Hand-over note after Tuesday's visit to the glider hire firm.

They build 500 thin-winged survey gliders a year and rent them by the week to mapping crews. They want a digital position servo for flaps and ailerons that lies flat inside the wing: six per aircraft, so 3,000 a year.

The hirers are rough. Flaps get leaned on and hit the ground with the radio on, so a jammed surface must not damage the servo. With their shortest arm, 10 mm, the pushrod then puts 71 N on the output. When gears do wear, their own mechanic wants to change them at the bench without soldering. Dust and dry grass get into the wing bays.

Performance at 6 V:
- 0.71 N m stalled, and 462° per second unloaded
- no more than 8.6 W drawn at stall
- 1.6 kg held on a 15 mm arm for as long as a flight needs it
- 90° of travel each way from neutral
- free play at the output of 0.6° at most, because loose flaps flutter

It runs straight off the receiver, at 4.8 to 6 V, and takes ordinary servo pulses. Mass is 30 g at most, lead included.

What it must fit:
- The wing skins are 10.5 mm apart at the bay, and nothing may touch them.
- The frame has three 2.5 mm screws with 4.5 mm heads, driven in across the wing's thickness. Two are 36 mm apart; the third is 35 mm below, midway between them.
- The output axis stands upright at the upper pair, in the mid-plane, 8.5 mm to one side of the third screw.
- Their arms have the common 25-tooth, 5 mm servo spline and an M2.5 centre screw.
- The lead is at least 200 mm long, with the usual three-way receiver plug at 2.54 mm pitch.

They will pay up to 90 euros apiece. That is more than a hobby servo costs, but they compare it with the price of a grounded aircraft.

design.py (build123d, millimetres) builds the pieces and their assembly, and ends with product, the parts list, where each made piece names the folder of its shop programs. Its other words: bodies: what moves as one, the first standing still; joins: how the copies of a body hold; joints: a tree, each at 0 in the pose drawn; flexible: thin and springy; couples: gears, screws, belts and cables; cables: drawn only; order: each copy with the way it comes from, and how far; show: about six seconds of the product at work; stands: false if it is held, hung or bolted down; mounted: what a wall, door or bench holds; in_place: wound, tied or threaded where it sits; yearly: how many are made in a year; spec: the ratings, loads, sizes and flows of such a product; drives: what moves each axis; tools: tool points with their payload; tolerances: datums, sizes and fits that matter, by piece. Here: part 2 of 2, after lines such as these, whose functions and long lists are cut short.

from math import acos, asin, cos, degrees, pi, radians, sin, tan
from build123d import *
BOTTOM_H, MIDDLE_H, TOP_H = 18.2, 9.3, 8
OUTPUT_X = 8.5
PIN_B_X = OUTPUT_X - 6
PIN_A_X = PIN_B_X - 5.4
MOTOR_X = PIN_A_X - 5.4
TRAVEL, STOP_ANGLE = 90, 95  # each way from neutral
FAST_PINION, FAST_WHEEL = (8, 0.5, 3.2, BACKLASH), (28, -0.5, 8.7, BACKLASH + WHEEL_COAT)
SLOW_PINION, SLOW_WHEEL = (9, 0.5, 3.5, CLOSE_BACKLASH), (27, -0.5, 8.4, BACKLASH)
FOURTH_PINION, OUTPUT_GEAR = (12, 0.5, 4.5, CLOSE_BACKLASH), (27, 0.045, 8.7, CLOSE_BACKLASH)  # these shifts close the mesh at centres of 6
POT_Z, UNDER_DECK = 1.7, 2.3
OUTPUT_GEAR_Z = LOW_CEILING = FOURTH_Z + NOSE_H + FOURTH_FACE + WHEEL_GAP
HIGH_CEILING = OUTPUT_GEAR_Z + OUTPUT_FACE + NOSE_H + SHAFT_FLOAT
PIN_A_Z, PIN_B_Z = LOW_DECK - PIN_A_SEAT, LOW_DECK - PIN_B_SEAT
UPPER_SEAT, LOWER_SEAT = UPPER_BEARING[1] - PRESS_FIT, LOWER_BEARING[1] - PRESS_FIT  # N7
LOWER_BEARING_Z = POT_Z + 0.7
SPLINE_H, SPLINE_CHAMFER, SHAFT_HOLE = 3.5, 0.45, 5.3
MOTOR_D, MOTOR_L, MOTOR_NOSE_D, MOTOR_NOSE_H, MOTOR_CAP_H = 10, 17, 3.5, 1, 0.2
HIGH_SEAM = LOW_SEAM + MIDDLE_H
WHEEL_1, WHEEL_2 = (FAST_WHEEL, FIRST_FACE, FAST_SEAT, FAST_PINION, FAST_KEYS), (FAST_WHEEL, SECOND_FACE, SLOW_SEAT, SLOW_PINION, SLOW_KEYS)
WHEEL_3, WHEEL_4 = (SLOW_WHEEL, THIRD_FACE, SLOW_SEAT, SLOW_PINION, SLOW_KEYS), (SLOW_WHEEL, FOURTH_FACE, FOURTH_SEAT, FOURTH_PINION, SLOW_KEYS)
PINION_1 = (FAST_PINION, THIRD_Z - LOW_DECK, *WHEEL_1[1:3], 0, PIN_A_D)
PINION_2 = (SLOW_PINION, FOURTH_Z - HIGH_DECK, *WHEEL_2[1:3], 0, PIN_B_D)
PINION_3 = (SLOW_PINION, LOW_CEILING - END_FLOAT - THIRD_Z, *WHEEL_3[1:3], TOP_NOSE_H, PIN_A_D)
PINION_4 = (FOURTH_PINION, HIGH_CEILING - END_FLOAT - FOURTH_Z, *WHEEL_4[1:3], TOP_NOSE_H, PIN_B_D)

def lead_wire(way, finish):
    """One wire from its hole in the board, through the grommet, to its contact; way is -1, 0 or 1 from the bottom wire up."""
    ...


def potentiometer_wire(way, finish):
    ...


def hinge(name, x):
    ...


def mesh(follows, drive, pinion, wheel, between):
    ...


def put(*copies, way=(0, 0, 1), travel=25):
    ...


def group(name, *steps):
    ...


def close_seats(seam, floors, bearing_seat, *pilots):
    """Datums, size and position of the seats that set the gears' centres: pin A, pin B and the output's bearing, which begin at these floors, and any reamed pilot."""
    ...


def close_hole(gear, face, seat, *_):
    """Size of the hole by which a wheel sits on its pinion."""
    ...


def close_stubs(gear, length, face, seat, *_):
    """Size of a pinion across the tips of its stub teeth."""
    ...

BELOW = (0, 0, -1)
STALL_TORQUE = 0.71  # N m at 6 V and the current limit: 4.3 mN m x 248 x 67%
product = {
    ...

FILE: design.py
    "bodies": {
        "case": ["Middle case-1"],
        "output": ["Output shaft-1", "Stop pin-1", "Upper inner ring-1", "Lower inner ring-1", "Potentiometer post-1"],
        "gear 4": ["Fourth pinion-1", "Fourth wheel-1"],
        "gear 3": ["Third pinion-1", "Third wheel-1"],
        "gear 2": ["Second pinion-1", "Second wheel-1"],
        "gear 1": ["First pinion-1", "First wheel-1"],
        "rotor": ["Motor shaft-1", "Motor pinion-1"],
    },
    # Push fits without a join, each shut in at both ends: the gear pins in the top case, the journals in the inner rings, and the sprung blade in its slot.
    # Each wheel is pressed on with the motor pinion's retaining compound, which fills the keys' play and holds a pair at the loose end of its bands.
    "joins": [
        ["Motor pinion-1", "Motor shaft-1", "glue"],
        ["Short gear pin-1", "Middle case-1", "press"],
        ["Long gear pin-1", "Middle case-1", "press"],
        ["First pinion-1", "First wheel-1", "press"],
        ["Second pinion-1", "Second wheel-1", "press"],
        ["Third pinion-1", "Third wheel-1", "press"],
        ["Fourth pinion-1", "Fourth wheel-1", "press"],
        ["Stop pin-1", "Output shaft-1", "press"],
        ["Upper outer ring-1", "Top case-1", "press"],
        ["Lower outer ring-1", "Middle case-1", "press"],
        ["Board-1", "Motor-1", "solder"],
        ["Silicone bed-1", "Board-1", "glue"],
        ["Silicone bed-1", "Bottom case-1", "glue"],
        ["Board pad-1", "Bottom case-1", "glue"],
        ["Insulating wrap-1", "Bottom case-1", "glue"],
        ["Label-1", "Bottom case-1", "glue"],
        ["Label-2", "Bottom case-1", "glue"],
        ["Label-1", "Middle case-1", "glue"],
        ["Label-2", "Middle case-1", "glue"],
    ],
    "joints": [
        {**hinge("output", OUTPUT_X), "range": [-TRAVEL, TRAVEL]},  # the controller's travel; the stop pin meets its track's end only at STOP_ANGLE
        hinge("gear 4", PIN_B_X), hinge("gear 3", PIN_A_X), hinge("gear 2", PIN_B_X), hinge("gear 1", PIN_A_X), hinge("rotor", MOTOR_X),
    ],
    "couples": [
        mesh("gear 4", "output", FOURTH_PINION, OUTPUT_GEAR, ["Fourth pinion-1", "Output shaft-1"]),
        mesh("gear 3", "gear 4", SLOW_PINION, SLOW_WHEEL, ["Third pinion-1", "Fourth wheel-1"]),
        mesh("gear 2", "gear 3", SLOW_PINION, SLOW_WHEEL, ["Second pinion-1", "Third wheel-1"]),
        mesh("gear 1", "gear 2", FAST_PINION, FAST_WHEEL, ["First pinion-1", "Second wheel-1"]),
        mesh("rotor", "gear 1", FAST_PINION, FAST_WHEEL, ["Motor pinion-1", "First wheel-1"]),
    ],
    "drives": [{"joint": "output", "by": ["Motor-1", "Motor shaft-1"], "rated": round(STALL_TORQUE / 3, 2), "peak": STALL_TORQUE, "speed": 462, "brake": False}],
    "tools": [{"on": "Output shaft-1", "at": [OUTPUT_X, 0, HIGH_SEAM + TOP_H + SPLINE_H], "payload_kg": 1.6}],
    # Rails: +6V, 4.8 to 6 V from the receiver by the red and brown wires, 1.43 A stalled; +3V3 from regulator U2, 10 mA.
    # Motor: MOSFET bridge on the board, to which its two terminals are soldered. The bridge also brakes it.
    # Current sensor: 0.02 ohm shunt R1 in the bridge's +6V feed, ahead of its capacitors; amplifier U3 feeds the converter of U1.
    # Potentiometer: +3V3, wiper and ground by three wires to the pads RV1; the wiper feeds the converter of controller U1.
    # Command: 500 to 2500 us pulses by the orange wire to J1. No stop button: taking the supply away stops it.
    # A pull on the lead ends at the grommet, which is squeezed on it and bonded with instant adhesive; the silicone bed holds the lead's ends and the board.
    # The firmware (position loop, limit of 1.42 A on the bridge's draw, stall time-out) is left out
    "cables": [
        lead_wire(-1, "#4a2820 plastic"), lead_wire(0, "#e0202a plastic"), lead_wire(1, "#f5a020 plastic"),
        potentiometer_wire(-1, "black plastic"), potentiometer_wire(0, "white plastic"), potentiometer_wire(1, "red plastic"),
    ],
    "order": [
        put("Middle case-1"),
        put("Short gear pin-1", "Long gear pin-1"),
        group("motor", put("Motor-1", "Motor shaft-1"), put("Motor pinion-1")),
        put("@motor", way=BELOW),
        put("Small screw-1", "Small screw-2"),
        put("Lower outer ring-1", "Lower inner ring-1", way=BELOW),
        put("Potentiometer-1", "Potentiometer post-1", way=BELOW),
        put("Small screw-3", "Small screw-4", "Small screw-5", way=BELOW),
        put("Board-1", way=BELOW),
        put("Grommet-1", way=(1, 0, 0)),
        group("bottom", put("Bottom case-1"), put("Board pad-1"), put("Insulating wrap-1")),
        put("@bottom", way=BELOW),
        {"put": ["Silicone bed-1"], "in_place": "poured"},  # dosed into the bottom case just before it goes on, so that the board sinks in
        group("first gear", put("First wheel-1"), put("First pinion-1")),
        put("@first gear"),
        group("second gear", put("Second wheel-1"), put("Second pinion-1")),
        put("@second gear"),
        group("third gear", put("Third wheel-1"), put("Third pinion-1")),
        put("@third gear"),
        group("fourth gear", put("Fourth wheel-1"), put("Fourth pinion-1")),
        put("@fourth gear"),
        group("output", put("Output shaft-1"), put("Stop pin-1", way=BELOW)),
        put("@output"),
        group("top", put("Top case-1"), put("Upper outer ring-1", "Upper inner ring-1", way=BELOW)),
        put("@top"),
        put("Case screw-1", "Case screw-2", "Case screw-3", "Case screw-4"),
        put("Label-1", way=(0, -1, 0), travel=5),
        put("Label-2", way=(0, 1, 0), travel=5),
        put("Plug housing-1", "Plug contact-1", "Plug contact-2", "Plug contact-3", way=(0, 1, 0)),
    ],
    "show": [
        {"move": {"output": 60}, "seconds": 1},
        {"move": {"output": -60}, "seconds": 1.2},
        {"move": {"output": TRAVEL}, "seconds": 1.4},
        {"move": {"output": -TRAVEL}, "seconds": 1.5},
        {"move": {"output": 0}, "seconds": 1},
    ],
    "tolerances": {
        "Middle case": close_seats(MIDDLE_H, (PIN_A_Z, PIN_B_Z, LOWER_BEARING_Z), LOWER_SEAT, [MOTOR_X, MOTOR_NOSE_D / 2, UNDER_DECK + MOTOR_NOSE_H / 2]),
        "Top case": close_seats(0, [z - MIDDLE_H for z in (LOW_CEILING, HIGH_CEILING, HIGH_CEILING)], UPPER_SEAT),
        "First wheel": close_hole(*WHEEL_1), "First pinion": close_stubs(*PINION_1),
        "Second wheel": close_hole(*WHEEL_2), "Second pinion": close_stubs(*PINION_2),
        "Third wheel": close_hole(*WHEEL_3), "Third pinion": close_stubs(*PINION_3),
        "Fourth wheel": close_hole(*WHEEL_4), "Fourth pinion": close_stubs(*PINION_4),
    },
    "stands": False,
    "mounted": ["Top case-1", "Bottom case-1"],
    "spec": {
        "grams": 26.2,
        "volts": 6,
        "watts": 8.6,
        "mates": [["Output shaft-1", "M2.5"]],
        "loads": [{"joint": "output", "newton_metres": STALL_TORQUE},
                  {"on": "Output shaft-1", "newtons": 71, "way": [0, 1, 0], "at": [OUTPUT_X, 0, HIGH_SEAM + TOP_H + SPLINE_H / 2]}],
    },
}
